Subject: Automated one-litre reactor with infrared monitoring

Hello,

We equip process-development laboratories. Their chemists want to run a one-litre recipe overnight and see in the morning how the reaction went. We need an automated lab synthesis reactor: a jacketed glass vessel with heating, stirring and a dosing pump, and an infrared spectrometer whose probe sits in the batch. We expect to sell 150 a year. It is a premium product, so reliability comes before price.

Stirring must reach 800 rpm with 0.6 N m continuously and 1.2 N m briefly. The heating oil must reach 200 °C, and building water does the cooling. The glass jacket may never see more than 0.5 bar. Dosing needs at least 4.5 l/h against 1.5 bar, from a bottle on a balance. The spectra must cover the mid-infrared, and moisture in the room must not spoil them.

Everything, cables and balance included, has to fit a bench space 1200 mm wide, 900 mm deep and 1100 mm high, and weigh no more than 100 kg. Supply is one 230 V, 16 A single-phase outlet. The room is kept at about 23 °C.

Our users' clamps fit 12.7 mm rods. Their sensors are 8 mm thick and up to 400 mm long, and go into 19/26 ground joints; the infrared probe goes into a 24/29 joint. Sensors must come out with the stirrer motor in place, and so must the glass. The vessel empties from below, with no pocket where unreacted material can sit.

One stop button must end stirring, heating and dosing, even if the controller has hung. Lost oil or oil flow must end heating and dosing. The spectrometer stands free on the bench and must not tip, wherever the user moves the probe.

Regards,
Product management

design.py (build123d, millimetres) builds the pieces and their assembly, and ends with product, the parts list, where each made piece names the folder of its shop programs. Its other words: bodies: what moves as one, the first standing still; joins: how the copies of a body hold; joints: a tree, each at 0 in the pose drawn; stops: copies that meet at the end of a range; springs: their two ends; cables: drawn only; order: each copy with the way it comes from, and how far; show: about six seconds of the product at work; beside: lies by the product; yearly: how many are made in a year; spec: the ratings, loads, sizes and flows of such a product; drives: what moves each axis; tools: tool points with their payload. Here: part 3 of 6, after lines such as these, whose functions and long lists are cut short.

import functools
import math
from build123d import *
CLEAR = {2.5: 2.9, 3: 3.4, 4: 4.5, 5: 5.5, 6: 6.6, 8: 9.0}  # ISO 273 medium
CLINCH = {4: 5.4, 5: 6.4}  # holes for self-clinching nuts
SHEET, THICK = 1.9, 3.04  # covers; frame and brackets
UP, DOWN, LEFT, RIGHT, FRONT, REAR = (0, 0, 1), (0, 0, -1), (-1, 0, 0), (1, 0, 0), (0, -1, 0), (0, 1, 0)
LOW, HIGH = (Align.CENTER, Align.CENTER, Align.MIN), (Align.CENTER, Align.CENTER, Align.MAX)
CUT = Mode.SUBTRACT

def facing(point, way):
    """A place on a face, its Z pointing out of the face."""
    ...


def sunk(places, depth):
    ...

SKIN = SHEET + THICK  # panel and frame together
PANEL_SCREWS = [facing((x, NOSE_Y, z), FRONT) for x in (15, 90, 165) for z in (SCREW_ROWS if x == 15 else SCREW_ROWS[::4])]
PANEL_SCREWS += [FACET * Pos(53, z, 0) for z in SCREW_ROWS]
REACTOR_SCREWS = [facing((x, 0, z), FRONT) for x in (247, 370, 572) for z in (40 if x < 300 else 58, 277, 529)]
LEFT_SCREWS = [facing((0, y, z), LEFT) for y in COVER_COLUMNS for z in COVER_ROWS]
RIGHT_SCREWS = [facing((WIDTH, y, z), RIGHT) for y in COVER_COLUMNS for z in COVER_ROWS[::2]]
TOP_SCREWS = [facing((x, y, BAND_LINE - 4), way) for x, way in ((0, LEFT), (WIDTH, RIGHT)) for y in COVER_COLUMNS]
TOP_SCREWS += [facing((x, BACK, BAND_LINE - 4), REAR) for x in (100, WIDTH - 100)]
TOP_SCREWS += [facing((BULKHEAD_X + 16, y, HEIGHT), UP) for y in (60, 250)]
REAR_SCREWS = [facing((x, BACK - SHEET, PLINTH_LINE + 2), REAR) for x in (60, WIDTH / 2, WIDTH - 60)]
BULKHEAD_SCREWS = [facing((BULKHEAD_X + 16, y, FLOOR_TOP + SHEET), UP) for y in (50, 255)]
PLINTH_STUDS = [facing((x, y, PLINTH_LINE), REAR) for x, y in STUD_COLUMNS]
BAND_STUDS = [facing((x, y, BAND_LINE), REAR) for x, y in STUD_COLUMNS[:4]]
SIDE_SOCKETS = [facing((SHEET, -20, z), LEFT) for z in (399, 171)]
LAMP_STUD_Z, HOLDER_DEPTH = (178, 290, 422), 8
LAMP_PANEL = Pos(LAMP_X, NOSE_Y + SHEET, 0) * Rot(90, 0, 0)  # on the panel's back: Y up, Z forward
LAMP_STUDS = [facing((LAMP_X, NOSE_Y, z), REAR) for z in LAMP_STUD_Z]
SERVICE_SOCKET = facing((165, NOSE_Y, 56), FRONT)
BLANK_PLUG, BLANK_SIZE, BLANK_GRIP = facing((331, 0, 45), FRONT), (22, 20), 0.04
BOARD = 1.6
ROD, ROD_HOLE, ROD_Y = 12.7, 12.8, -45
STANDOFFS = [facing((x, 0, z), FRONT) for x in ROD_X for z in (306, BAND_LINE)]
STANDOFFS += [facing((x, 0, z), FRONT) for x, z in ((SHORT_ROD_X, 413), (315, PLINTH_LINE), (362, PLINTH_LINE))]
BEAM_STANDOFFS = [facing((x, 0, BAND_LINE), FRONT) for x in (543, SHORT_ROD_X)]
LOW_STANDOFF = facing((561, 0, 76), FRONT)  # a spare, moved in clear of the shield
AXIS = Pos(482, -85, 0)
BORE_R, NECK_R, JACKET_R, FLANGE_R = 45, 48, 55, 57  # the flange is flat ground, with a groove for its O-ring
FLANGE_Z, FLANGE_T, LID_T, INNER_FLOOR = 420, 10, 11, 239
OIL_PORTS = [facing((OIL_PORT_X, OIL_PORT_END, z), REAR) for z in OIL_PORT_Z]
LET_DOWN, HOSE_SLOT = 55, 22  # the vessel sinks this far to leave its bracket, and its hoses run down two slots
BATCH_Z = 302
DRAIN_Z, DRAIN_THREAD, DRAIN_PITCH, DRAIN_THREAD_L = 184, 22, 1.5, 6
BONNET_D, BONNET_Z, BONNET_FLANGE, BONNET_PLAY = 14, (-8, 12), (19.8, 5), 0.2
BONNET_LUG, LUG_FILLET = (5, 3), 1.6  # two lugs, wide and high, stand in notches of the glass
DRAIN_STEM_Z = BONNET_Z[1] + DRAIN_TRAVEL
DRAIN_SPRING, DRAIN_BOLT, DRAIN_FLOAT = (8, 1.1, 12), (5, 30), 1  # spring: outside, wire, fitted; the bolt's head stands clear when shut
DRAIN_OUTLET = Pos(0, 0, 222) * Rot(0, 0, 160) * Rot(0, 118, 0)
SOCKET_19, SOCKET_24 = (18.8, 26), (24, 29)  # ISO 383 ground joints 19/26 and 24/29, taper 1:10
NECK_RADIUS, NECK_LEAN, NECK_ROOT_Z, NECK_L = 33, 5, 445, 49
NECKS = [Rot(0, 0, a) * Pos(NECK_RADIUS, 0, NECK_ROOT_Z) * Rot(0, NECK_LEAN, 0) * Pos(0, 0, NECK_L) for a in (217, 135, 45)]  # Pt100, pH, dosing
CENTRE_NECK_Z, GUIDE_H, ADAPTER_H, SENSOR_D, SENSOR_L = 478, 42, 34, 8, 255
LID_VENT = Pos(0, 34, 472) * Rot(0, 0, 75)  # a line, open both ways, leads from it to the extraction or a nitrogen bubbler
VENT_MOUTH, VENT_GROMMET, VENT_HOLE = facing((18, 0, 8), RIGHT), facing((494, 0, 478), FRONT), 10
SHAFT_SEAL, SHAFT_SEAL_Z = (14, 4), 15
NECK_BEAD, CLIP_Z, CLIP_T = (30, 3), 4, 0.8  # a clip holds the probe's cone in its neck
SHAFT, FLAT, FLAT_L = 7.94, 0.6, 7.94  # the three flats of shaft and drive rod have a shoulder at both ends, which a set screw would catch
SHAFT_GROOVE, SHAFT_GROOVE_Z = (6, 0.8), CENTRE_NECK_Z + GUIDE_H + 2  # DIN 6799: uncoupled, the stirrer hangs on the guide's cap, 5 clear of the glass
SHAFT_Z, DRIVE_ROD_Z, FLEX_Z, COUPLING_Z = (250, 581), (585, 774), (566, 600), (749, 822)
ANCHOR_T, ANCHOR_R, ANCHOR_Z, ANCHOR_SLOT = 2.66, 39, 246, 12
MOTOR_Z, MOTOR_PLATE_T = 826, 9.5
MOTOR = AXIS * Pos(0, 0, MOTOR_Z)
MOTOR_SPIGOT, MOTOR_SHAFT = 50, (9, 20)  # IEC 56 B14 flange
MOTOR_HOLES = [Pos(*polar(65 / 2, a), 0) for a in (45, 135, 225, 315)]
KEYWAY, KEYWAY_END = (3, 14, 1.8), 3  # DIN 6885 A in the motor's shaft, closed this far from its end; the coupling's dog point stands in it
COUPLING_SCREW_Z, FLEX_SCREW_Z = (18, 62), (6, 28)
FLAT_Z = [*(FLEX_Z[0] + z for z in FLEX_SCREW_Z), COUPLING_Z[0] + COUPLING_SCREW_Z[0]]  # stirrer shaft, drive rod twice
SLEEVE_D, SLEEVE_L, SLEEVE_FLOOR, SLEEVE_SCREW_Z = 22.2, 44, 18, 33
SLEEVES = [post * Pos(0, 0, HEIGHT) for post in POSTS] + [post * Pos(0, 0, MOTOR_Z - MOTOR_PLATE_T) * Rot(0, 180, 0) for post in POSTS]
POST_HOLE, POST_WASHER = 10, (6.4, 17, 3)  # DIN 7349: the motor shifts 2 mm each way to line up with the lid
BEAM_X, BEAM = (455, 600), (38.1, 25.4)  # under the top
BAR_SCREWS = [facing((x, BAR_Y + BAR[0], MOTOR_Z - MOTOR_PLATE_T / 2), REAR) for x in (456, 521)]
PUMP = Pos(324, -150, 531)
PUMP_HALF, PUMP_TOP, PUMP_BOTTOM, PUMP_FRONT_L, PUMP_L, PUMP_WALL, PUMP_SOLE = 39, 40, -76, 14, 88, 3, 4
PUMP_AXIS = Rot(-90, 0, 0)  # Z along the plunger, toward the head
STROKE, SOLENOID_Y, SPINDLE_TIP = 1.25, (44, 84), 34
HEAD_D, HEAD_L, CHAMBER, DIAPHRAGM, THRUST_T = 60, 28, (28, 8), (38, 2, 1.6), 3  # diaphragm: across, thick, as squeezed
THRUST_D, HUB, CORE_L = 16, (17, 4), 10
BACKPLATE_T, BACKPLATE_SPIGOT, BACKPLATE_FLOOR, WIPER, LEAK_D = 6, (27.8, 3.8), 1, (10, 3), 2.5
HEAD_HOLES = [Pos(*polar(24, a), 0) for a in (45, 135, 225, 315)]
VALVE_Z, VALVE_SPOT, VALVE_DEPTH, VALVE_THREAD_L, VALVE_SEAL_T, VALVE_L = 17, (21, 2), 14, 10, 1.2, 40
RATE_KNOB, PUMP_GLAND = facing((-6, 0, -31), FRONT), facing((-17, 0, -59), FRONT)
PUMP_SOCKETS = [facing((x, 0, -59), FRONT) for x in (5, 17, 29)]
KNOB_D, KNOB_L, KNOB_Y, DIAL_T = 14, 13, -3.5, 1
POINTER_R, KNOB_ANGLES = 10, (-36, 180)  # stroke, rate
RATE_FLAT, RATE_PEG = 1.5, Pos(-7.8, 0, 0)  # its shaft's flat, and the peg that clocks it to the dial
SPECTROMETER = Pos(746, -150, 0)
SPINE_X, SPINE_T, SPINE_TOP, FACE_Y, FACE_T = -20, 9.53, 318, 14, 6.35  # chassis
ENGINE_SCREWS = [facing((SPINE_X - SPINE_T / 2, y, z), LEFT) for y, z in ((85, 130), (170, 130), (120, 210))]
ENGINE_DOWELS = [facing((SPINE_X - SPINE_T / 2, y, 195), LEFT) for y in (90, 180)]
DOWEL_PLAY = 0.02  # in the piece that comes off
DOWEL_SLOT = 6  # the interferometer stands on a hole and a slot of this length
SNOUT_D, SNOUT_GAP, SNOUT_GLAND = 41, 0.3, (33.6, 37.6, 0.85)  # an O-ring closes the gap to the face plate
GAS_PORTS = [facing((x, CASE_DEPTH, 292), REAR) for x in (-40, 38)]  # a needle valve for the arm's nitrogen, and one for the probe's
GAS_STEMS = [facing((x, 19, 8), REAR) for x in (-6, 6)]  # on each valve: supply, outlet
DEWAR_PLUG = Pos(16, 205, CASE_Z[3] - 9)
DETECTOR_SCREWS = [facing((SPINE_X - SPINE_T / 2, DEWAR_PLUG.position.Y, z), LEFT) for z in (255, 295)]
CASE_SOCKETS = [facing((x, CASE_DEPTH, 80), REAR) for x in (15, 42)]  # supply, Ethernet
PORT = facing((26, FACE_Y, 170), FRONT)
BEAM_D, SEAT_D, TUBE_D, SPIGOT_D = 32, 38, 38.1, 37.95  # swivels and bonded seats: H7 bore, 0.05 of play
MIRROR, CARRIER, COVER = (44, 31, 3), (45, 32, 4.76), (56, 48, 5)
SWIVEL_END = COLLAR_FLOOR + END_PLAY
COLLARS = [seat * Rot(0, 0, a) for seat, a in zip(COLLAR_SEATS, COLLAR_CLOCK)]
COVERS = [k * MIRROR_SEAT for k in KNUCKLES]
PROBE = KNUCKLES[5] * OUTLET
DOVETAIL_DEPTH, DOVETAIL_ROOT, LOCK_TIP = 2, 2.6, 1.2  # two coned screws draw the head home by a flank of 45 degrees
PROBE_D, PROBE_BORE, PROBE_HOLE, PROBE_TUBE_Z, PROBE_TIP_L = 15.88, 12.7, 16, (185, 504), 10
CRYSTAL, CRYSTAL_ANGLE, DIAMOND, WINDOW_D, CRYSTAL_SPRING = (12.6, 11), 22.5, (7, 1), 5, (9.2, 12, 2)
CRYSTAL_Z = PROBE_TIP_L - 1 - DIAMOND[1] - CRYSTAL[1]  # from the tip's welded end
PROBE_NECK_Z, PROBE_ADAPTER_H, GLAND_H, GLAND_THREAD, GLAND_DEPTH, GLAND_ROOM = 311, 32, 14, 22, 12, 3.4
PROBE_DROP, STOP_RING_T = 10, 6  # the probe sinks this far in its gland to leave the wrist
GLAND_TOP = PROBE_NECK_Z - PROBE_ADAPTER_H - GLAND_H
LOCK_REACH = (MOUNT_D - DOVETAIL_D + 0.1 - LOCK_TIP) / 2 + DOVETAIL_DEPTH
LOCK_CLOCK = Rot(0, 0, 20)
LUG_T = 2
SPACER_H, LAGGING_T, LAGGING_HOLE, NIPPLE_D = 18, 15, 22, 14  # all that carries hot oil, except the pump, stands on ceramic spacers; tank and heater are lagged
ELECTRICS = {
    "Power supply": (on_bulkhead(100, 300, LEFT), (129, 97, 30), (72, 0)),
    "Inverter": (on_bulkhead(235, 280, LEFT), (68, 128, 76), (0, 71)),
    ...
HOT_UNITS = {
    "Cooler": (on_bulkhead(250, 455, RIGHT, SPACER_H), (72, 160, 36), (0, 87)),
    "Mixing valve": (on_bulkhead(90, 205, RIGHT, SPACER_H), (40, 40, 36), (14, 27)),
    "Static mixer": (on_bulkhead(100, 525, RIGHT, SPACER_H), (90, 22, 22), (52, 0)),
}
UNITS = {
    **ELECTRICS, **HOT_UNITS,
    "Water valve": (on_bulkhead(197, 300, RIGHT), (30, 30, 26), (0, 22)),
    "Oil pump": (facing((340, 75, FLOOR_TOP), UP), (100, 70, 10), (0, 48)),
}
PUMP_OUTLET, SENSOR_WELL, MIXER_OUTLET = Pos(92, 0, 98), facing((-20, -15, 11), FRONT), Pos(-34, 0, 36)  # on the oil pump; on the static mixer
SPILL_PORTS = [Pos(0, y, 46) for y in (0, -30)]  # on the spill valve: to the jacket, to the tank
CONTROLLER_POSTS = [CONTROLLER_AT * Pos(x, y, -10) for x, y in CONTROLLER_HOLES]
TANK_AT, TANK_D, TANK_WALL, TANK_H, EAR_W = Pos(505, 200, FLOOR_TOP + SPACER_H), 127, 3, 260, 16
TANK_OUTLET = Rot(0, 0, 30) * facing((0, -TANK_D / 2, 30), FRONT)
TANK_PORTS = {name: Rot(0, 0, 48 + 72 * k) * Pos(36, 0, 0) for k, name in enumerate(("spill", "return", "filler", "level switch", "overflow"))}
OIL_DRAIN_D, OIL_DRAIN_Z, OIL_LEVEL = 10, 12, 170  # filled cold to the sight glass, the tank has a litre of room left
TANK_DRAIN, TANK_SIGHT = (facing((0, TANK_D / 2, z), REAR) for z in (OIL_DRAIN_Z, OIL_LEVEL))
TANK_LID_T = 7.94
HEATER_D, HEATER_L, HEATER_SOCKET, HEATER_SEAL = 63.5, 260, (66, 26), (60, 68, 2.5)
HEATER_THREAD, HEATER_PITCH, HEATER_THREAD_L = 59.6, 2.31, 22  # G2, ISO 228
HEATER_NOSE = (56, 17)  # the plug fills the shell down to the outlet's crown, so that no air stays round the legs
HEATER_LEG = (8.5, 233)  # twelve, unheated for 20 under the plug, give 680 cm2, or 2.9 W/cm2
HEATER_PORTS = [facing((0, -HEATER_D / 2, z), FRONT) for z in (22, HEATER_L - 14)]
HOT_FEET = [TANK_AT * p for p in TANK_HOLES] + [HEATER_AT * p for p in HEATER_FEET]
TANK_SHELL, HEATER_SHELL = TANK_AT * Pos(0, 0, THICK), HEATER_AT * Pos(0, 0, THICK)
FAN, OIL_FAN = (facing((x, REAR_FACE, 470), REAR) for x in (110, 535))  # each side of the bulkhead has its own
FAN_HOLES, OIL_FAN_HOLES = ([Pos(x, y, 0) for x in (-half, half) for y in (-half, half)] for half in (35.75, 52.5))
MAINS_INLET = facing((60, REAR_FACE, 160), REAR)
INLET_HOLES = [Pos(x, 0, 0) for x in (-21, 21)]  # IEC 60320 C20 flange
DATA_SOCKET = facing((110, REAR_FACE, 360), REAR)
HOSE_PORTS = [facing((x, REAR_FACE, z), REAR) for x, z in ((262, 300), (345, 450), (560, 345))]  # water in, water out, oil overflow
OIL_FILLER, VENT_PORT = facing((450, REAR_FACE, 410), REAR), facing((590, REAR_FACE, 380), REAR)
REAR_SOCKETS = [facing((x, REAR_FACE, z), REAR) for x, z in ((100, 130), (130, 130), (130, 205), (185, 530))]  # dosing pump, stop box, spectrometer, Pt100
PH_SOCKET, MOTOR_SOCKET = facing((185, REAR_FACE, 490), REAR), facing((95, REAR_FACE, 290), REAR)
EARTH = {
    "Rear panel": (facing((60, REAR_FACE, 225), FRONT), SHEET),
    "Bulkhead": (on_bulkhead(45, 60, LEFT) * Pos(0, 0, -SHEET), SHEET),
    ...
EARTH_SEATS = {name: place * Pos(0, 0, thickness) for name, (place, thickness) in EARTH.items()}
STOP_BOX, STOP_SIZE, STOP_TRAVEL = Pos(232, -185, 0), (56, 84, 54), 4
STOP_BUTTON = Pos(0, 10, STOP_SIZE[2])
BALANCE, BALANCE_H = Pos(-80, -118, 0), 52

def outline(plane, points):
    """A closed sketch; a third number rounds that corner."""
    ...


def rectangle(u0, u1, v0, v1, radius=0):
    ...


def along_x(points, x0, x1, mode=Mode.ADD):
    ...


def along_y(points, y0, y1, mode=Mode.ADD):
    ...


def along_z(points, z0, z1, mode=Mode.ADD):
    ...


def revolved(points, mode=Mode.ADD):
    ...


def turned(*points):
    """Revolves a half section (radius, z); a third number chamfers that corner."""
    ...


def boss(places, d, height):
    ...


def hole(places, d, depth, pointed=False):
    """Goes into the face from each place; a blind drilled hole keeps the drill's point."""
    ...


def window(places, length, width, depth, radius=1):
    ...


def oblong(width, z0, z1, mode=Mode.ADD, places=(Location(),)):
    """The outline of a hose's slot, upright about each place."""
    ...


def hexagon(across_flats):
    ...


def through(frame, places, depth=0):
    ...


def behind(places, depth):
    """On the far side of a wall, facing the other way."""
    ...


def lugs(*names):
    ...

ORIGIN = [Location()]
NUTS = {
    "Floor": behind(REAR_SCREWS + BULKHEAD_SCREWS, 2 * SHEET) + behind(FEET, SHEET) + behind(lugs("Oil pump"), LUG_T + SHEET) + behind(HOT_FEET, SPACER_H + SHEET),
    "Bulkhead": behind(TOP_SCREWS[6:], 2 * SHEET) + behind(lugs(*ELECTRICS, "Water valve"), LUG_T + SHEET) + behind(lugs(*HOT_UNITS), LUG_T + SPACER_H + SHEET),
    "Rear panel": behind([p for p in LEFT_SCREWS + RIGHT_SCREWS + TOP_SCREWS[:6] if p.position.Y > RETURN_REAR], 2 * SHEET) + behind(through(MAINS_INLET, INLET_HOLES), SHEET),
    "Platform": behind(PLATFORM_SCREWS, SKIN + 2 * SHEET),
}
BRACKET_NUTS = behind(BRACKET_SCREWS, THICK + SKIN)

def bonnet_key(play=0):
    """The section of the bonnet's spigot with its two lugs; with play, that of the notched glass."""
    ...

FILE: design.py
def make_probe_tube():
    with BuildPart() as tube:
        revolved(rectangle(PROBE_BORE / 2, PROBE_D / 2, *PROBE_TUBE_Z))
    return tube.part


def make_probe_tip():
    # The diamond lies in its recess, and the crystal is pressed onto it; z = 0 is the welded end
    mouth, floor = [Rot(180, 0, 0)], CRYSTAL_Z + CRYSTAL[1]
    with BuildPart() as tip:
        turned((WINDOW_D / 2, 0), (PROBE_D / 2, 0), (PROBE_D / 2, PROBE_TIP_L, 1.5), (WINDOW_D / 2, PROBE_TIP_L))
        hole(mouth, PROBE_BORE, floor)
        hole(mouth, DIAMOND[0] + 0.1, floor + DIAMOND[1])
    return tip.part


def make_stop_ring():
    with BuildPart() as ring:
        turned((PROBE_HOLE / 2, 0), (11, 0, 0.5), (11, STOP_RING_T, 0.5), (PROBE_HOLE / 2, STOP_RING_T))
        hole([facing((0, -11, STOP_RING_T / 2), FRONT)], 3, 5)
    return ring.part


# ================================================================ bought: standard parts
def stack(*steps):
    """A round part from (diameter, z0, z1) steps."""
    with BuildPart() as part:
        for d, z0, z1 in steps:
            boss([Pos(0, 0, z0)], d, z1 - z0)
    return part.part


def make_cap_screw(d, length):
    with BuildPart() as screw:
        across = {2.5: 4.5, 3: 5.5, 4: 7, 5: 8.5, 6: 10, 8: 13}[d]
        turned((0, -length), (d / 2, -length, d / 10), (d / 2, 0), (across / 2, 0), (across / 2, d, d / 10), (0, d))
        along_z(hexagon({2.5: 2, 3: 2.5, 4: 3, 5: 4, 6: 5, 8: 6}[d]), d / 2, d, CUT)
    return screw.part


def make_button_screw(d, length):
    with BuildPart() as screw:
        turned((0, -length), (d / 2, -length, d / 10), (d / 2, 0), (0.95 * d, 0), (0.95 * d, 0.1 * d), (0.75 * d, 0.36 * d), (0.42 * d, 0.55 * d), (0, 0.55 * d))
        along_z(hexagon(0.62 * d), 0.2 * d, d, CUT)
    return screw.part


def make_countersunk_screw(d, length):
    with BuildPart() as screw:
        turned((0, -length), (d / 2, -length, d / 10), (d / 2, -0.62 * d), (1.12 * d, 0), (0, 0))
        along_z(hexagon(2 * d / 3), -0.4 * d, 0, CUT)
    return screw.part


def make_set_screw(d, length):
    with BuildPart() as screw:
        turned((0, -length), (d / 2, -length, d / 10), (d / 2, 0), (0, 0))
        along_z(hexagon(d / 2), -min(d, length) / 2, 0, CUT)
    return screw.part


def make_dog_screw():
    """ISO 4028 M4 x 6; z = 0 is its top."""
    with BuildPart() as screw:
        turned((0, -6), (1.25, -6), (1.25, -4), (2, -4, 0.4), (2, 0), (0, 0))
        along_z(hexagon(2), -1.5, 0, CUT)
    return screw.part


def make_e_clip():
    """DIN 6799 6."""
    with BuildPart() as clip:
        revolved(rectangle(SHAFT_GROOVE[0] / 2, 6, 0, 0.7))
        along_z(rectangle(0, 6, -2.63, 2.63), 0, 0.7, CUT)
    return clip.part


def make_tapping_screw(d, length):
    with BuildPart() as screw:
        turned((0, -length), (0.3, -length), (d / 2, 0.8 * d - length), (d / 2, 0), (0.95 * d, 0), (0.95 * d, 0.8 * d, 0.3 * d), (0, 0.8 * d))
    return screw.part


def make_dowel(d, length):
    with BuildPart() as dowel:
        turned((0, 0), (d / 2, 0, d / 10), (d / 2, length, d / 10), (0, length))
    return dowel.part


def make_nut(d, across, height):
    with BuildPart() as nut:
        along_z(hexagon(across), 0, height)
        hole([Pos(0, 0, height)], d, height)
    return nut.part


def make_lock_nut():
    """ISO 10511 M4."""
    with BuildPart() as nut:
        add(make_nut(4, 7, 3.2))
        revolved(rectangle(2, 3.3, 3.2, 5))
    return nut.part


def make_clinch_nut(d):
    with BuildPart() as nut:
        add(stack((CLINCH[d], -0.9, 0), ({4: 7.9, 5: 8.7}[d], 0, 2)))
        hole([Pos(0, 0, 2)], d, 3)
    return nut.part


def make_ring(bore, d, height):
    with BuildPart() as ring:
        revolved(rectangle(bore / 2, d / 2, 0, height))
    return ring.part


def make_o_ring(bore, cord):
    with BuildPart() as ring:
        Torus((bore + cord) / 2, cord / 2)
    return ring.part


def make_led():
    with BuildPart() as led:
        revolved([(0, 0), (1.9, 0), (1.9, 1), (1.5, 1), (1.5, 5.16, 1.45), (0, 5.16)])
        for x in (-1.25, 1.25):
            along_z(rectangle(x - 0.25, x + 0.25, -0.25, 0.25), -4, 0)
    return led.part


def make_gland():
    """M12."""
    with BuildPart() as gland:
        turned((3.25, -8), (6, -8), (6, 5.5), (8.4, 5.5), (8.4, 22, 2.5), (3.25, 22))
        along_z(hexagon(15), 0, 3.5)
        hole([Pos(0, 0, 4)], 6.5, 4)
    return gland.part


def make_thumb_part(d, height, bore=0, shank=(0, 0)):
    """A fluted hand knob, as a nut or on a screw."""
    with BuildPart() as knob:
        turned((0, 0), (d / 2, 0, d / 12), (d / 2, height, d / 12), (0, height))
        with PolarLocations(d / 2 + d / 20, 10):
            Cylinder(d / 10, height, align=LOW, mode=CUT)
        if bore:
            hole([Pos(0, 0, height)], bore, height)
        else:
            boss([Pos(0, 0, -shank[1])], *shank)
    return knob.part


def make_fitting(thread, length, across, bore, stem=(9, 14)):
    """A screw-in hose fitting."""
    with BuildPart() as fitting:
        boss([Pos(0, 0, -length)], thread, length)
        along_z(hexagon(across), 0, across / 2)
        boss([Pos(0, 0, across / 2)], *stem)
        hole([Pos(0, 0, across / 2 + stem[1])], bore, length + across / 2 + stem[1])
    return fitting.part


def make_hose_port(thread=10, length=9, across=14, bore=6.5, stem=(8.5, 14)):
    """A bulkhead fitting, with a stem on each side of the wall."""
    with BuildPart() as port:
        add(make_fitting(thread, length, across, bore, stem))
        revolved(rectangle(bore / 2, stem[0] / 2, -length - stem[1], -length))
    return port.part


def make_oil_filler():
    with BuildPart() as filler:
        add(stack((NIPPLE_D, -30, -14), (20, -14, 0), (24, 6, 35)))
        along_z(hexagon(26), 0, 6)
        neck = facing((0, 0, 22), FRONT)
        boss([neck], 22, 30)
        boss(sunk([neck], -30), 30, 12)  # its cap
        hole(sunk([neck], -30), 18, 35)
        hole([Pos(0, 0, 22)], 10, 52)
    return filler.part


def make_oil_drain():
    """Ends inside the cabinet. It is shut until a hose nozzle is screwed onto it."""
    with BuildPart() as valve:
        add(stack((OIL_DRAIN_D - 0.1, -3, 0), (12, 0, 18), (10, 18, 26)))
        hole([Pos(0, 0, 14)], 6, 17)
        hole([Pos(0, 0, 26)], 6, 8)
    return valve.part


def make_sight_glass():
    with BuildPart() as glass:
        add(stack((NIPPLE_D - 0.1, -3, 0), (NIPPLE_D + 4, 0, 29)))
        hole([Pos(0, 0, 23)], 10, 26)
        hole([Pos(0, 0, 29)], 12, 2)
    return glass.part


def make_weld_nipple():
    with BuildPart() as nipple:
        add(stack((NIPPLE_D - 0.1, -3, 0), (NIPPLE_D + 4, 0, 6), (NIPPLE_D, 6, 32)))
        hole([Pos(0, 0, 32)], 9, 35)
    return nipple.part


def make_purge_valve():
    """A needle valve on a stud, with both its stems pointing down."""
    with BuildPart() as valve:
        along_z(rectangle(-12, 12, -9, 9, 2), 0, 16)
        add(stack((10, -9, 0), (6, 16, 20), (13, 20, 30)))
        boss(sunk(GAS_STEMS, 10), 9, 10)
        hole(GAS_STEMS, 3, 20)
        hole([facing((6, 0, 8), RIGHT)], 2, 12)
    return valve.part


def make_purge_elbow():
    with BuildPart() as elbow:
        add(stack((5, -4, 0), (12, 0, 13)))
        boss([facing((0, 0, 7.5), RIGHT)], 9, 22)
        hole([Pos(0, 0, 8)], 3, 12)
        hole([facing((22, 0, 7.5), RIGHT)], 3, 22)
    return elbow.part


def coned_screw(top):
    """M4, with a point of 90 degrees; z = 0 is the probe mount's rim."""
    revolved([(0, -LOCK_REACH), (LOCK_TIP / 2, -LOCK_REACH), (2, 2 - LOCK_TIP / 2 - LOCK_REACH), (2, top), (0, top)])


def make_lock_screw():
    with BuildPart() as screw:
        coned_screw(4)
        boss([Pos(0, 0, 4)], 7, 7)
        boss([facing((0, -5, 7.5), REAR)], 2.5, 16)
    return screw.part


def make_counter_screw():
    # Faces the lock screw, so that the head is drawn home squarely
    with BuildPart() as screw:
        coned_screw(10 - LOCK_REACH)
        along_z(hexagon(2), 8 - LOCK_REACH, 10 - LOCK_REACH, CUT)
    return screw.part


def make_drain_bolt():
    """ISO 7379; z = 0 is its shoulder."""
    d, length = DRAIN_BOLT
    with BuildPart() as bolt:
        add(stack((9, -length - 4, -length), (d - 0.02, -length, 0), (4, 0, 8)))
        along_z(hexagon(2.5), -length - 4, -length - 1.5, CUT)
    return bolt.part


def make_joint_clip():
    """One fork lies under the neck's bead and one on the adapter's flange; z = 0 is the neck's mouth."""
    inner, low, high = NECK_BEAD[0] / 2 + 0.5, -NECK_BEAD[1] - CLIP_T, CLIP_Z + CLIP_T
    with BuildPart() as clip:
        for bore, z in ((27.4, low), (24.4, CLIP_Z)):
            revolved(rectangle(bore / 2, inner + CLIP_T, z, z + CLIP_T))
            along_z(rectangle(1 - bore / 2, bore / 2 - 1, 0, bore), z, z + CLIP_T, CUT)
        with BuildSketch(Plane.XY.offset(low)):
            Circle(inner + CLIP_T)
            Circle(inner, mode=CUT)
            Rectangle(12, NECK_BEAD[0], align=(Align.CENTER, Align.MAX), mode=Mode.INTERSECT)
        extrude(amount=high - low)
    return clip.part


def make_shaft_seal():
    r, height = SHAFT_SEAL[0] / 2, SHAFT_SEAL[1]
    with BuildPart() as seal:
        revolved([(r, 0), (r, height), (4.3, height), (SHAFT / 2 - 0.1, 1), (4.3, 0.5), (5, 0.5), (5, 2.8), (6, 2.8), (6, 0)])
    return seal.part


def make_vent_elbow():
    """z = 0 is the end of the lid's nipple."""
    mouth = VENT_MOUTH.position
    with BuildPart() as elbow:
        turned((4, -10), (6.5, -10, 0.5), (6.5, mouth.Z + 7, 1.5), (0, mouth.Z + 7), (0, 0), (4, 0))
        boss(sunk([VENT_MOUTH], mouth.X), 9, mouth.X)
        hole([Pos(0, 0, mouth.Z + 3)], 4.5, mouth.Z + 3)
        hole([VENT_MOUTH], 4.2, mouth.X)
    return elbow.part


def make_blank_plug():
    x, y = (v / 2 for v in BLANK_SIZE)
    lip = 2 - BLANK_GRIP
    with BuildPart() as plug:
        along_z(rectangle(-x, x, -y, y, 4), 0, 2)
        along_z(rectangle(lip - x, x - lip, lip - y, y - lip, 2 + BLANK_GRIP), -SHEET, 0)
        window([Pos(0, 0, 2)], 2 * x - 3, 2 * y - 3, 1, 2.5)
    return plug.part


def make_grommet(seat, bore):
    """For a hole of this size in a cover sheet; without a bore it blanks the hole."""
    r, lip = seat / 2, seat / 2 + 2
    with BuildPart() as grommet:
        revolved([(bore / 2, 2), (lip, 2), (lip, 0), (r, 0), (r, -SHEET), (lip, -SHEET), (lip, -SHEET - 2), (bore / 2, -SHEET - 2)])
    return grommet.part


def make_slot_grommet():
    """Two thin lips keep splashes and vapour out of the cabinet, and part as the hose runs down between them."""
    with BuildPart() as grommet:
        oblong(HOSE_SLOT, -SHEET, 0)
        for z in (0, -SHEET - 1.5):
            oblong(HOSE_SLOT + 4, z, z + 1.5)
        for width, z0, z1 in ((HOSE_SLOT - 5, 0, 1.5), (0.6, -0.6, 0), (HOSE_SLOT - 5, -SHEET - 1.5, -0.6)):
            oblong(width, z0, z1, CUT)
        hole([Pos(0, LET_DOWN / 2, 0)], HOSE_SLOT - 7, SHEET)
    return grommet.part


# ================================================================ bought: glass and optics
def make_vessel():
    """Jacketed, one litre, with a drain seat, its threaded and notched end, and a side outlet."""
    under, outer_floor, chamber, bore = FLANGE_Z - FLANGE_T, INNER_FLOOR - 10, DRAIN_Z + DRAIN_STEM_Z + 3, BONNET_D / 2 + BONNET_PLAY
    with BuildPart() as vessel:
        revolved([(0, DRAIN_Z), (10, DRAIN_Z), (10, outer_floor), (JACKET_R, outer_floor, 44), (JACKET_R, 366, 12), (NECK_R, 374, 8), (NECK_R, under), (FLANGE_R, under), (FLANGE_R, FLANGE_Z), (0, FLANGE_Z)])
        boss([Pos(0, 0, DRAIN_Z)], DRAIN_THREAD, DRAIN_THREAD_L)
        boss([DRAIN_OUTLET], 9, 48)
        boss(sunk(OIL_PORTS, 56), 16, 56)
        revolved([(9, outer_floor + 2.5), (JACKET_R - 2.5, outer_floor + 2.5, 41.5), (JACKET_R - 2.5, 360), (9, 360)], CUT)
        hole(OIL_PORTS, 9, 50)
        revolved([(0, INNER_FLOOR - 2.5), (BORE_R + 2.5, INNER_FLOOR - 2.5, 38), (BORE_R + 2.5, 360), (0, 360)])  # the inner wall
        revolved([(0, INNER_FLOOR), (BORE_R, INNER_FLOOR, 38), (BORE_R, FLANGE_Z), (0, FLANGE_Z)], CUT)
        revolved([(0, DRAIN_Z), (bore, DRAIN_Z), (bore, chamber), (5.7, chamber), (5, chamber + 1.2), (5, INNER_FLOOR - 8), (3.9, INNER_FLOOR - 4), (3, INNER_FLOOR), (0, INNER_FLOOR)], CUT)
        extrude(Pos(0, 0, DRAIN_Z) * bonnet_key(BONNET_PLAY), BONNET_LUG[1] + 0.5, mode=CUT)
        revolved(rectangle(49, 53.4, FLANGE_Z - 2.3, FLANGE_Z), CUT)
        hole([DRAIN_OUTLET * Pos(0, 0, 48)], 5, 48)
    return vessel.part

def make_batch():
    """The milky charge, less the room that the stirrer sweeps."""
    with BuildPart() as batch:
        revolved([(5, INNER_FLOOR + 0.1), (BORE_R - 0.1, INNER_FLOOR + 0.1, 38), (BORE_R - 0.1, BATCH_Z), (ANCHOR_R + 1, BATCH_Z), (ANCHOR_R + 1, ANCHOR_Z - 1, 34.5), (5, ANCHOR_Z - 1)])
    return batch.part


def make_lid():
    mouths = [(neck, SOCKET_19, 24, NECK_L + 8) for neck in NECKS]
    mouths += [(Pos(0, 0, CENTRE_NECK_Z), SOCKET_19, 23, 36), (AXIS.inverse() * PROBE * Pos(0, 0, PROBE_NECK_Z) * Rot(180, 0, 0), SOCKET_24, 27, 58)]
    top = FLANGE_Z + LID_T
    with BuildPart() as lid:
        revolved([(0, FLANGE_Z), (FLANGE_R, FLANGE_Z), (FLANGE_R, top), (NECK_R, top), (NECK_R, 449, 13), (0, 449)])
        for mouth, _, d, length in mouths:
            boss(sunk([mouth], length), d, length)
        boss(sunk([mouths[-1][0]], NECK_BEAD[1]), *NECK_BEAD)
        boss(sunk([LID_VENT], 26), 8, 26)
        hole([LID_VENT], 4.5, 32)
        revolved([(0, FLANGE_Z), (BORE_R, FLANGE_Z), (BORE_R, 446, 10), (0, 446)], CUT)
        for mouth, (big, cone), _, length in mouths:
            with Locations(mouth):
                Cone((big - cone / 10) / 2, big / 2, cone, align=HIGH, mode=CUT)
            hole([mouth], big - cone / 10, length + 6)
    return lid.part


def make_mirror():
    with BuildPart() as mirror:
        with BuildSketch():
            Ellipse(MIRROR[0] / 2, MIRROR[1] / 2)
        extrude(amount=MIRROR[2])
    return mirror.part


def make_focusing_crystal():
    """Its cone turns the beam by 45 degrees, well past the 34 at which the diamond's wet face reflects it all, and turns it back again."""
    d, length = CRYSTAL
    cone = (d - WINDOW_D) / 2 / math.tan(math.radians(CRYSTAL_ANGLE))
    with BuildPart() as crystal:
        turned((0, 0), (d / 2, 0), (d / 2, length - cone), (WINDOW_D / 2, length), (0, length))
    return crystal.part


def make_oil_coupling():
    with BuildPart() as coupling:
        revolved([(8, -10), (11, -10), (11, 4), (6, 4), (6, 10), (4.5, 10), (4.5, 0), (8, 0)])
        with Locations(Pos(0, 0, -10)), PolarLocations(12.5, 10):
            Cylinder(2.2, 14, align=LOW, mode=CUT)
    return coupling.part


# ================================================================ bought: units
def make_motor():
    """IEC 56 B14, ribbed, with a tachometer under its cap; z = 0 is the flange."""
    with BuildPart() as motor:
        revolved([(0, -2.5), (MOTOR_SPIGOT / 2 - 0.02, -2.5), (MOTOR_SPIGOT / 2 - 0.02, 0), (40, 0), (40, 5), (51, 13, 6), (51, 22), (49, 22), (49, 105), (54, 105), (54, 114, 5), (42, 127), (42, 171, 3), (0, 171)])
        with Locations(Pos(0, 0, 22)):
            with PolarLocations(52, 28):
                Box(8, 4, 83, align=LOW)
        for z, radius in ((13, 50), (105, 52)):  # lugs of the tie bolts
            with Locations(Pos(0, 0, z)), PolarLocations(radius, 4, start_angle=15):
                Box(11, 14, 9, align=LOW)
        for angle in range(0, 360, 30):  # ribs of the upper end shield
            extrude(outline(Plane.XZ.rotated((0, 0, angle)), [(40, 110), (53, 110), (53, 124, 6), (40, 127)]), 1.25, both=True)
        revolved(rectangle(41.2, 43, 128, 129), CUT)  # the cap's seam
        with Locations(Rot(0, 0, 205) * Pos(53, 0, 62)):
            Box(8, 22, 46)  # pad of the rating plate
        along_y(rectangle(-26, 26, 35, 95, 4), 48, 78)  # terminal box
        hole([Rot(180, 0, 0) * Pos(0, 0, 2.5)], 12.1, 120)
        hole([Pos(0, 0, 98)], 60, 70)
        hole([Pos(0, 0, 166)], 74, 38)
        hole([p * Rot(180, 0, 0) for p in MOTOR_HOLES], 5, 10)
    return motor.part


def make_rotor():
    with BuildPart() as rotor:
        add(stack((MOTOR_SHAFT[0] - 0.02, -MOTOR_SHAFT[1], 0), (12, 0, 115), (59, 28.1, 97.9)))
        width, length, depth = KEYWAY
        with BuildSketch(Plane.YZ.offset(MOTOR_SHAFT[0] / 2 - depth)) as keyway:
            with Locations((0, KEYWAY_END + length / 2 - MOTOR_SHAFT[1])):
                SlotOverall(length, width, rotation=90)
        extrude(keyway.sketch, depth, mode=CUT)
    return rotor.part


def make_flexible_coupling():
    """In one piece, so that the stirrer can hang from it; four pairs of slits let it bend."""
    length = FLEX_Z[1] - FLEX_Z[0]
    with BuildPart() as coupling:
        revolved([(4, 0), (9.5, 0), (9.5, 11), (8, 11), (8, length - 11), (9.5, length - 11), (9.5, length), (4, length)])
        hole([facing((9.5, 0, z), RIGHT) for z in FLEX_SCREW_Z], 4, 8)
        with Locations(*[Rot(0, 0, 90 * k) * Pos(s * 6.5, 0, length / 2 + 2.6 * (k - 1.5)) for k in range(4) for s in (-1, 1)]):
            Box(10, 20, 0.8, mode=CUT)
    return coupling.part


def make_solenoid():
    length = SOLENOID_Y[1] - SOLENOID_Y[0]
    with BuildPart() as solenoid:
        revolved([(3.05, 14), (7, 14), (7, 0), (21, 0), (21, length - 7), (28, length - 7), (28, length), (3.05, length)])
        hole(sunk(HEAD_HOLES, -length), 4, 7)
    return solenoid.part


def make_armature():
    """z = 0 is the pump's face."""
    end = PUMP_L + BACKPLATE_T - THRUST_T
    with BuildPart() as armature:
        add(stack((6, SPINDLE_TIP, end), (36, SOLENOID_Y[0] - STROKE - 4, SOLENOID_Y[0] - STROKE)))
        hole([Pos(0, 0, end)], 4, 11)
    return armature.part


def make_diaphragm():
    # Clamped rim and fold; they are one moulding with the hub, under an unbroken PTFE face
    rim, thick, _ = DIAPHRAGM
    hub, lip = HUB[0] / 2, CHAMBER[0] / 2
    with BuildPart() as diaphragm:
        with BuildSketch(Plane.XZ):
            with BuildLine():
                ThreePointArc((hub, 0), ((hub + lip) / 2, 1.5), (lip, 0))
                Polyline((lip, 0), (rim / 2, 0), (rim / 2, thick), (lip - 0.5, thick))
                ThreePointArc((lip - 0.5, thick), ((hub + lip) / 2, 2.7), (hub, thick))
                Line((hub, thick), (hub, 0))
            make_face()
        revolve(axis=Axis.Z)
    return diaphragm.part


def make_diaphragm_core():
    # The diaphragm's hub, which goes with the plunger: a steel core is moulded into it, and only its stud stands out, on the dry side
    return stack((4, -CORE_L, 0), (HUB[0], 0, HUB[1]))


def check_valve(seat, cage):
    """z = 0 bears on the head. The ball's room runs from its coned seat to its cage, the way the reagent flows; the ball is not drawn."""
    add(stack((8.8, VALVE_SEAL_T - VALVE_DEPTH, -VALVE_THREAD_L), (10, -VALVE_THREAD_L, 0), (20, 0, 30), (9, 30, VALVE_L)))
    hole([Pos(0, 0, VALVE_L)], 3, VALVE_L + VALVE_DEPTH)
    revolved([(0, seat), (4, seat + (cage - seat) / 3), (4, cage), (0, cage)], CUT)


def make_suction_valve():
    """Hangs under the head and opens toward its thread; a groove tells it from the other."""
    with BuildPart() as valve:
        check_valve(22, 8)
        revolved(rectangle(9.4, 10, 24, 26), CUT)
    return valve.part


def make_delivery_valve():
    """Stands on the head and opens toward its hose."""
    with BuildPart() as valve:
        check_valve(8, 22)
    return valve.part


def make_socket(thread, head, plug=(0, 0), length=12):
    with BuildPart() as socket:
        add(stack((thread, -length, 0), (head, 0, 4)))
        if plug[0]:
            boss([Pos(0, 0, 4)], *plug)
        else:
            hole([Pos(0, 0, 4)], thread - 3, 8)
    return socket.part


def make_potentiometer():
    """z = 0 is the pump's face."""
    back = -PUMP_SOLE - 9
    with BuildPart() as pot:
        add(stack((17, back, -PUMP_SOLE), (7, -PUMP_SOLE, 3)))
        along_z(rectangle(-7, 7, -12, 0, 1), back + 4, back + 6)  # terminals
        with Locations(RATE_PEG * Pos(0, 0, -PUMP_SOLE)):
            Box(1.2, 2, 2.5, align=LOW)
        hole([Pos(0, 0, 3)], 6.05, 9)
        hole(sunk(ORIGIN, 6), 8, 2.1)
    return pot.part


def make_potentiometer_shaft():
    """Its flat lies opposite the knob's pointer."""
    with BuildPart() as shaft:
        add(stack((7.8, -8.05, -6.05), (5.96, -6.05, 12)))
        along_y(rectangle(-3, -RATE_FLAT, 5, 12), -3, 3, CUT)
    return shaft.part


def make_main_switch():
    with BuildPart() as switch:
        along_z(rectangle(-18, 18, -18, 18, 2), 0, 4)
        add(stack((22, -12, 0), (20, -55, -12)))
        hole([Pos(0, 0, 4)], 6.1, 12)
        hole(sunk(ORIGIN, 8), 10, 3.1)
    return switch.part


def make_switch_handle():
    with BuildPart() as handle:
        add(stack((9.8, -11.05, -8.05), (6, -8.05, 4.2), (24, 4.2, 9)))
        along_z(rectangle(-3.5, 3.5, -12, 12, 3), 9, 21)
    return handle.part


def make_stop_box():
    x, y, z = STOP_SIZE
    with BuildPart() as box:
        along_z(rectangle(-x / 2, x / 2, -y / 2, y / 2, 5), 0, z)
        along_z(rectangle(3 - x / 2, x / 2 - 3, 3 - y / 2, y / 2 - 3, 2), 3, z - 4, CUT)
        boss([STOP_BUTTON], 22, 12)
        hole(sunk([STOP_BUTTON], -12), 14.1, 16)
    return box.part


def make_stop_button():
    with BuildPart() as button:
        revolved([(0, -6), (9, -6), (9, -4), (7, -4), (7, 12 + STOP_TRAVEL), (13.5, 12 + STOP_TRAVEL), (13.5, 28, 4), (0, 28)])
    return button.part


def make_balance():
    with BuildPart() as balance:
        along_x([(-90, 0), (90, 0), (90, 38, 4), (-60, 38, 8), (-90, 22, 4)], -67, 67)
        along_x(rectangle(-80, 86, 3, 18), -64, 64, CUT)
        along_x(rectangle(-55, 86, 18, 35), -64, 64, CUT)
        boss([Pos(0, 15, 38)], 30, 6)
        along_z(rectangle(-66, 66, -55, 85, 6), 44, BALANCE_H)
        along_z(rectangle(-64, 64, -53, 83, 4), 45, BALANCE_H - 1, CUT)
    return balance.part


def make_bottle():
    with BuildPart() as bottle:
        revolved([(0, 0), (36, 0, 6), (36, 118, 22), (14, 142), (14, 148), (17, 148), (17, 172, 2), (6, 172), (6, 196), (0, 196)])
        revolved([(0, 1), (35, 1, 5), (35, 117.5, 21), (13, 141.5), (13, 170), (3, 170), (3, 196), (0, 196)], CUT)
    return bottle.part


def unit_case(name, wall=0):
    """The case and two fixing lugs of a bought unit; z = 0 is its back."""
    _, (x, y, z), (u, v) = UNITS[name]
    along_z(rectangle(-x / 2, x / 2, -y / 2, y / 2, 2), 0, z)
    along_z(rectangle(-u - 6, u + 6, -v - 6, v + 6, 2), 0, LUG_T)
    hole([Pos(s * u, s * v, LUG_T) for s in (-1, 1)], CLEAR[4], LUG_T)
    if wall:
        along_z(rectangle(wall - x / 2, x / 2 - wall, wall - y / 2, y / 2 - wall), wall, z - wall, CUT)
    return x, y, z


def make_power_supply():
    with BuildPart() as supply:
        x, y, z = unit_case("Power supply", 1.5)
        window([Pos(10 * k, 8, z) for k in range(-5, 6)], 4, 60, 1.5)
        along_z(rectangle(-32, 32, -y / 2, 12 - y / 2), z, z + 8)  # terminals
    return supply.part


def make_inverter():
    with BuildPart() as inverter:
        x, y, z = unit_case("Inverter", 2)
        window([Pos(0, 35, z)], 44, 18, 0.8)
        window([facing((8 * k, s * y / 2, 30), (0, s, 0)) for k in range(-3, 4) for s in (-1, 1)], 3, 40, 2)
        along_z(rectangle(-28, 28, -y / 2, 14 - y / 2), z, z + 6)
    return inverter.part


def make_heater_relay():
    with BuildPart() as relay:
        x, y, z = unit_case("Heater relay")
        for k in range(-2, 3):
            along_y(rectangle(8 * k - 3, 8 * k + 3, 4, z - 26), -y / 2, y / 2, CUT)
        for s in (-1, 1):
            along_x(rectangle(s * 29, s * y / 2, z - 22, z), -x / 2, x / 2, CUT)
    return relay.part


def make_pump_relay():
    with BuildPart() as relay:
        x, y, z = unit_case("Pump relay", 6)
        hole([Pos(u * 14, v * 7, z) for u in (-1, 1) for v in (-1, 1)], 6, 4)
    return relay.part


def make_contactor():
    with BuildPart() as contactor:
        x, y, z = unit_case("Contactor", 8)
        hole([Pos(9 * k + 4.5, s * 22, z) for k in range(-2, 2) for s in (-1, 1)], 6, 5)
    return contactor.part


def make_terminal_strip():
    with BuildPart() as strip:
        x, y, z = unit_case("Terminal strip")
        hole([Pos(10 * k + 5, s * 8, z) for k in range(-4, 4) for s in (-1, 1)], 5, 8)
    return strip.part


def make_cooler():
    with BuildPart() as cooler:
        x, y, z = unit_case("Cooler", 2)
        nozzles = [Pos(u * 20, v * 64, z) for u in (-1, 1) for v in (-1, 1)]
        boss(nozzles, 16, 18)
        hole(sunk(nozzles, -18), 9, 20)
    return cooler.part


def valve(name):
    with BuildPart() as body:
        x, y, z = unit_case(name)
        boss([facing((-x / 2 - 14, 0, z / 2), RIGHT)], 14, x + 28)
        boss([Pos(0, 0, z)], 0.8 * x, 1.1 * x)
        hole([facing((x / 2 + 14, 0, z / 2), RIGHT)], 8, x + 28)
    return body.part


def make_mixing_valve():
    _, (_, y, z), _ = UNITS["Mixing valve"]
    with BuildPart() as body:
        add(valve("Mixing valve"))
        boss([facing((0, y / 2, z / 2), REAR)], 14, 14)
        hole([facing((0, y / 2 + 14, z / 2), REAR)], 8, y / 2 + 14)
    return body.part


def make_water_valve():
    return valve("Water valve")


def make_static_mixer():
    with BuildPart() as mixer:
        x, y, z = unit_case("Static mixer")
        nozzles = [Pos(u, 0, z) for u in (-34, 14, 34)]
        boss(nozzles, 14, 14)
        hole(sunk(nozzles, -14), 8, 14 + z / 2)
        boss(sunk([SENSOR_WELL], 5), 16, 5)
        hole([facing((x / 2 - 3, 0, z / 2), RIGHT)], 12, x - 6)
        hole([SENSOR_WELL], 10, 12)
    return mixer.part


def make_spill_valve():
    """A tee on the mixer's outlet, whose end is z = 0; its sprung branch lets the oil past the jacket."""
    with BuildPart() as valve:
        add(stack((24, -10, 30)))
        boss([facing((0, 0, 15), FRONT)], 22, 55)
        boss(sunk(SPILL_PORTS, 31), NIPPLE_D + 2, 31)
        hole(ORIGIN, NIPPLE_D, 10)
        hole(SPILL_PORTS[:1], 9, 46)
        hole(SPILL_PORTS[1:], 12, 36)
        hole([facing((0, -16, 15), REAR)], 16, 35)  # the room of its poppet and spring
    return valve.part


def make_oil_pump():
    with BuildPart() as pump:
        x, y, z = unit_case("Oil pump")
        axis = facing((0, 0, 48), RIGHT)
        for d, z0, z1 in ((84, -52, 52), (44, 52, 75), (64, 75, 110)):
            boss([axis * Pos(0, 0, z0)], d, z1 - z0)
        hole([axis * Pos(0, 0, 48)], 76, 96)
        boss(sunk([PUMP_OUTLET], 28), NIPPLE_D, 28)
        boss([axis * Pos(0, 0, 110)], 26, 22)  # suction strainer
        hole([PUMP_OUTLET], 8, 50)
        hole([axis * Pos(0, 0, 132)], 8, 44)
    return pump.part


def make_flow_switch():
    """z = 0 is the end of the pump's outlet."""
    with BuildPart() as switch:
        add(stack((24, -10, 46), (NIPPLE_D, 46, 62)))
        along_z(rectangle(0, 24, -7, 7, 1), 4, 40)  # its reed contact
        hole(ORIGIN, NIPPLE_D, 10)
        hole([Pos(0, 0, 62)], 8, 62)
    return switch.part


def make_heater():
    (d, length), face = HEATER_LEG, -HEATER_THREAD_L - HEATER_NOSE[1]
    with BuildPart() as heater:
        add(stack((HEATER_NOSE[0], face, -HEATER_THREAD_L), (HEATER_THREAD, -HEATER_THREAD_L, 0), (68, 14, 54)))
        along_z(hexagon(70), 0, 14)
        for k in range(1, 6):  # baffles, open to the rear and the front in turn; the last sends the oil across the plug's face
            z, side = face - length + k * length / 6, 1 if k % 2 else -1
            boss([Pos(0, 0, z)], HEATER_D - 2 * TANK_WALL - 1.5, 1)
            along_z(rectangle(-HEATER_D, HEATER_D, side * 13, side * HEATER_D), z, z + 1, CUT)
        for radius, count in ((21, 8), (9, 4)):  # the legs of six hairpins
            with Locations(Pos(0, 0, face)), PolarLocations(radius, count, start_angle=180 / count):
                Cylinder(d / 2, length, align=HIGH)
        hole([Pos(0, 0, 51)], 62, 34)
    return heater.part


def make_tank_lagging():
    with BuildPart() as mat:
        revolved(rectangle(TANK_D / 2 + 0.05, TANK_D / 2 + LAGGING_T, 0, TANK_H + TANK_LID_T))
        hole(sunk([TANK_OUTLET, TANK_DRAIN, TANK_SIGHT], -LAGGING_T), LAGGING_HOLE + 4, LAGGING_T + 6)
    return mat.part


def make_lid_lagging():
    with BuildPart() as mat:
        boss(ORIGIN, TANK_D + 2 * LAGGING_T, LAGGING_T)
        hole(sunk(TANK_PORTS.values(), -LAGGING_T), LAGGING_HOLE, LAGGING_T)
    return mat.part


def make_heater_lagging():
    """Half of a pipe section, its corners cut away for nipples and drain."""
    outside, notch = HEATER_D / 2 + LAGGING_T, HEATER_PORTS[0].position.Z + LAGGING_HOLE / 2
    with BuildPart() as shell:
        revolved(rectangle(HEATER_D / 2 + 0.05, outside, 0, HEATER_L))
        split(bisect_by=Plane.YZ)
        for z in (0, HEATER_L - notch):
            along_z(rectangle(0, LAGGING_HOLE / 2, -outside, outside), z, z + notch, CUT)
    return shell.part


def make_tank_probe(stem, length, head):
    with BuildPart() as probe:
        add(stack((stem, -length, -8), (10, -8, 0), (head, 7, 24)))
        along_z(hexagon(14), 0, 7)
    return probe.part


def make_fan(size, holes):
    """z = 0 is the panel's outer face."""
    half = size / 2
    with BuildPart() as fan:
        along_z(rectangle(-half, half, -half, half, 4), -SHEET - 25, -SHEET)
        hole(sunk(ORIGIN, SHEET), size - 4, 25)
        boss([Pos(0, 0, -SHEET - 24)], 0.4 * size, 22)
        for k in range(7):
            with Locations(Rot(0, 0, k * 360 / 7) * Pos(0.35 * size - 1.5, 0, -SHEET - 13) * Rot(40, 0, 0)):
                Box(0.3 * size + 1, 18, 1.2)
        hole(sunk(holes, SHEET), 4, 10)
    return fan.part


def make_mains_inlet():
    with BuildPart() as inlet:
        along_z(rectangle(-26, 26, -31, 31, 3), 0, 3)
        along_z(rectangle(-14.7, 14.7, -27.7, 27.7, 1), -55, 0)
        window([Pos(0, 8, 3)], 24, 32, 20, 3)
        hole(sunk(INLET_HOLES, -3), CLEAR[4], 3)
    return inlet.part


def make_interferometer():
    x = SPINE_X + SPINE_T / 2
    with BuildPart() as engine:
        along_x(rectangle(50, 195, 115, 228, 8), x, 62)
        along_x(rectangle(54, 191, 119, 224, 5), x + 10, 58, CUT)
        snout = PORT * Pos(0, 0, FACE_Y - 50)
        boss([snout], SNOUT_D, 50 - FACE_Y - FACE_T - SNOUT_GAP)
        bore, outside, depth = SNOUT_GLAND
        add(PORT * Pos(0, 0, -FACE_T - SNOUT_GAP - depth) * make_ring(bore, outside, depth), mode=CUT)
        hole([PORT], BEAM_D, 50 - FACE_Y + 5)
        outlet = [Pos(DEWAR_PLUG.position.X, 185, 235.5)]  # to the detector's window
        boss(sunk(outlet, 10), 14, 10)
        hole(outlet, 10, 14)
        hole(sunk(ENGINE_SCREWS, SPINE_T), 5, 9)
        front, rear = sunk(ENGINE_DOWELS, SPINE_T)
        hole([front], 5 + DOWEL_PLAY, 8)
        with BuildSketch(Plane(rear)):
            SlotOverall(DOWEL_SLOT, 5 + DOWEL_PLAY)
        extrude(amount=-8, mode=CUT)
    return engine.part


def make_detector():
    x = SPINE_X + SPINE_T / 2
    centre = DEWAR_PLUG.position
    with BuildPart() as dewar:
        boss([Pos(centre.X, centre.Y, 236)], 56, 120)
        boss([Pos(centre.X, centre.Y, 356)], 15, 22)
        along_x(rectangle(centre.Y - 12, centre.Y + 12, 243, 307), x, x + 12)
        hole([Pos(centre.X, centre.Y, 352)], 46, 112)
        hole([Pos(centre.X, centre.Y, 378)], 10, 30)
        hole(sunk(DETECTOR_SCREWS, SPINE_T), 5, 9)
    return dewar.part


def make_dewar_plug():
    """Lies loosely in the neck, so that the nitrogen can boil off."""
    with BuildPart() as plug:
        add(stack((9.5, -22, -8), (14, -8, 9)))
        along_y([(-45, 18), (-45, 22), (7, 14), (7, 9), (-5, 9)], -4, 4)
    return plug.part


@functools.cache
def standard(name):
    """A part of the catalogue, by its name."""
    kind, size = name.split()
    d, *rest = (float(v) for v in size.lstrip("M").split("x"))
    screws = {"ISO4762": make_cap_screw, "ISO7380": make_button_screw, "ISO10642": make_countersunk_screw, "ISO4026": make_set_screw, "TAPPING": make_tapping_screw, "ORING": make_o_ring}
    if kind in screws:
        return screws[kind](d, *rest)
    if kind in ("ISO4032", "ISO4035"):
        return make_nut(d, {3: 5.5, 4: 7, 6: 10, 10: 16, 12: 18, 20: 30}[d], {3: 2.4, 4: 3.2, 6: 5.2}.get(d, d / 2))
    if kind == "ISO10511":
        return make_lock_nut()
    if kind == "CLINCH":
        return make_clinch_nut(d)
    if kind == "GLAND":
        return make_gland()
    if kind == "STANDOFF":
        return make_ring(d, 4.2, *rest)
    if kind == "DIN137":
        return make_ring(4.3, 9, 0.5)
    if kind == "DIN6798":
        return make_ring(4.3, 8, 0.8)
    if kind == "DIN6799":
        return make_e_clip()
    if kind == "ISO2338":
        return make_dowel(d, *rest)
    if kind == "LED":
        return make_led()
    return stack((d, 0, *rest) if kind == "STUD" else (d, -rest[0], 0))


# ================================================================ where the standard parts go
ALL_STANDOFFS = STANDOFFS + BEAM_STANDOFFS[1:]
PLUNGER = PUMP * PUMP_AXIS
BACKPLATE = PLUNGER * Pos(0, 0, PUMP_L)
HEAD = BACKPLATE * Pos(0, 0, BACKPLATE_T)
KNOBS = [PUMP * place * Pos(0, 0, -KNOB_Y) * Rot(0, 0, a) for place, a in zip((facing((0, 0, 0), FRONT), RATE_KNOB), KNOB_ANGLES)]
LAMP_BOARD_AT = LAMP_PANEL * Pos(0, 0, -HOLDER_DEPTH - BOARD)
ADAPTERS = [AXIS * neck for neck in NECKS]
PROBE_ADAPTER = PROBE * Pos(0, 0, PROBE_NECK_Z) * Rot(180, 0, 0)
STOP_RING = PROBE * Pos(0, 0, GLAND_TOP - PROBE_DROP - STOP_RING_T)
GUIDE = AXIS * Pos(0, 0, CENTRE_NECK_Z)
PROBE_TIP = PROBE * Pos(0, 0, PROBE_TUBE_Z[1])
TANK_TOP = TANK_SHELL * Pos(0, 0, TANK_H + TANK_LID_T)
TANK_TOPS = {name: TANK_TOP * place for name, place in TANK_PORTS.items()}
WELD_NIPPLES = [TANK_SHELL * TANK_OUTLET, TANK_TOPS["filler"], *through(HEATER_SHELL, HEATER_PORTS)]
HEATER_MOUTH = HEATER_SHELL * Pos(0, 0, HEATER_L + HEATER_SOCKET[1])
HEATER = HEATER_MOUTH * Pos(0, 0, HEATER_SEAL[2])
FLOW_SWITCH, (OIL_SENSOR, SPILL_VALVE) = UNITS["Oil pump"][0] * PUMP_OUTLET, through(UNITS["Static mixer"][0], (SENSOR_WELL, MIXER_OUTLET))
SPACERS = sunk(HOT_FEET, SPACER_H) + sunk(lugs(*HOT_UNITS), LUG_T + SPACER_H)
PURGE_VALVES, (CASE_SUPPLY, CASE_NETWORK) = through(SPECTROMETER, GAS_PORTS), through(SPECTROMETER, CASE_SOCKETS)
SMALL_SOCKETS = [SERVICE_SOCKET, *through(PUMP, PUMP_SOCKETS)]
COVER_TOPS = sunk(COVERS, -COVER[2])
PROBE_MOUNT = PROBE * LOCK_CLOCK
SWIVEL_ENDS = sunk(COLLARS, -SWIVEL_END)

STANDARD = {
    "Panel screw": ("ISO7380 M4x6", PANEL_SCREWS + REACTOR_SCREWS),
    "Side screw": ("ISO7380 M4x6", LEFT_SCREWS + RIGHT_SCREWS),
    "Top screw": ("ISO7380 M4x6", TOP_SCREWS),
    "Rear screw": ("ISO7380 M4x8", REAR_SCREWS + through(FAN, FAN_HOLES) + through(MAINS_INLET, INLET_HOLES, -3) + through(OIL_FAN, OIL_FAN_HOLES)),
    "Floor screw": ("ISO7380 M4x6", BULKHEAD_SCREWS + lugs("Oil pump")),
    "Spacer screw": ("ISO7380 M4x25", sunk(HOT_FEET, -THICK) + lugs(*HOT_UNITS)),
    **{f"{name} nut": ("CLINCH M4", places) for name, places in NUTS.items()},
    "Bracket nut": ("CLINCH M5", BRACKET_NUTS),
    "Unit screw": ("ISO7380 M4x6", lugs(*ELECTRICS, "Water valve")),
    "Earth stud": ("STUD M4x12", [place for place, _ in EARTH.values()]),
    "Earth washer": ("DIN6798 M4", list(EARTH_SEATS.values())),
    "Earth lock washer": ("DIN137 M4", sunk(EARTH_SEATS.values(), -0.8)),
    "Earth nut": ("ISO4032 M4", sunk(EARTH_SEATS.values(), -1.3)),
    "Trim stud": ("STUD M4x12", PLINTH_STUDS + BAND_STUDS),
    "Trim nut": ("ISO4032 M4", sunk(PLINTH_STUDS, -SKIN - SHEET) + sunk(BAND_STUDS, -SKIN)),
    "Lamp stud": ("STUD M3x16", LAMP_STUDS),
    "Lamp nut": ("ISO4032 M3", sunk(LAMP_STUDS, -SHEET - HOLDER_DEPTH - BOARD)),
    "Board post": ("STANDOFF M3x10", CONTROLLER_POSTS),
    "Board screw": ("ISO7380 M3x6", sunk(CONTROLLER_POSTS, -10 - BOARD)),
    "Large nut": ("ISO4035 M20x1.5", behind([MOTOR_SOCKET, OIL_FILLER], SHEET)),
    "Socket nut": ("ISO4035 M12x1", behind(SIDE_SOCKETS, THICK) + behind([DATA_SOCKET, PH_SOCKET, *REAR_SOCKETS, CASE_SUPPLY, CASE_NETWORK], SHEET)),
    "Port nut": ("ISO4035 M10x1", behind([*HOSE_PORTS, VENT_PORT, *PURGE_VALVES], SHEET)),
    "Standoff screw": ("ISO4762 M8x16", behind(STANDOFFS[:-2], SKIN) + behind(STANDOFFS[-2:], SKIN + SHEET) + behind([LOW_STANDOFF], SKIN)),
    "Beam screw": ("ISO4762 M8x55", behind(BEAM_STANDOFFS, SKIN + BEAM[0])),
    "Rod set screw": ("ISO4026 M6x6", sunk(ALL_STANDOFFS, ROD_Y - ROD / 2 - 6)),
    "Post foot screw": ("ISO4762 M6x40", behind(SLEEVES[:2], SHEET + BEAM[1])),
    "Post head screw": ("ISO7380 M6x20", behind(SLEEVES[2:], MOTOR_PLATE_T + POST_WASHER[2])),
    "Sleeve set screw": ("ISO4026 M5x5", [sleeve * facing((0, ROD / 2 + 5, SLEEVE_SCREW_Z), REAR) for sleeve in SLEEVES]),
    "Bar screw": ("ISO4762 M5x25", BAR_SCREWS),
    "Motor screw": ("ISO4762 M5x16", behind(through(MOTOR, MOTOR_HOLES), MOTOR_PLATE_T)),
    "Shaft set screw": ("ISO4026 M4x5", [AXIS * facing((SHAFT / 2 - FLAT + 5, 0, z), RIGHT) for z in FLAT_Z]),
    "Shaft clip": ("DIN6799 6", [AXIS * Pos(0, 0, SHAFT_GROOVE_Z) * Rot(0, 0, 90)]),
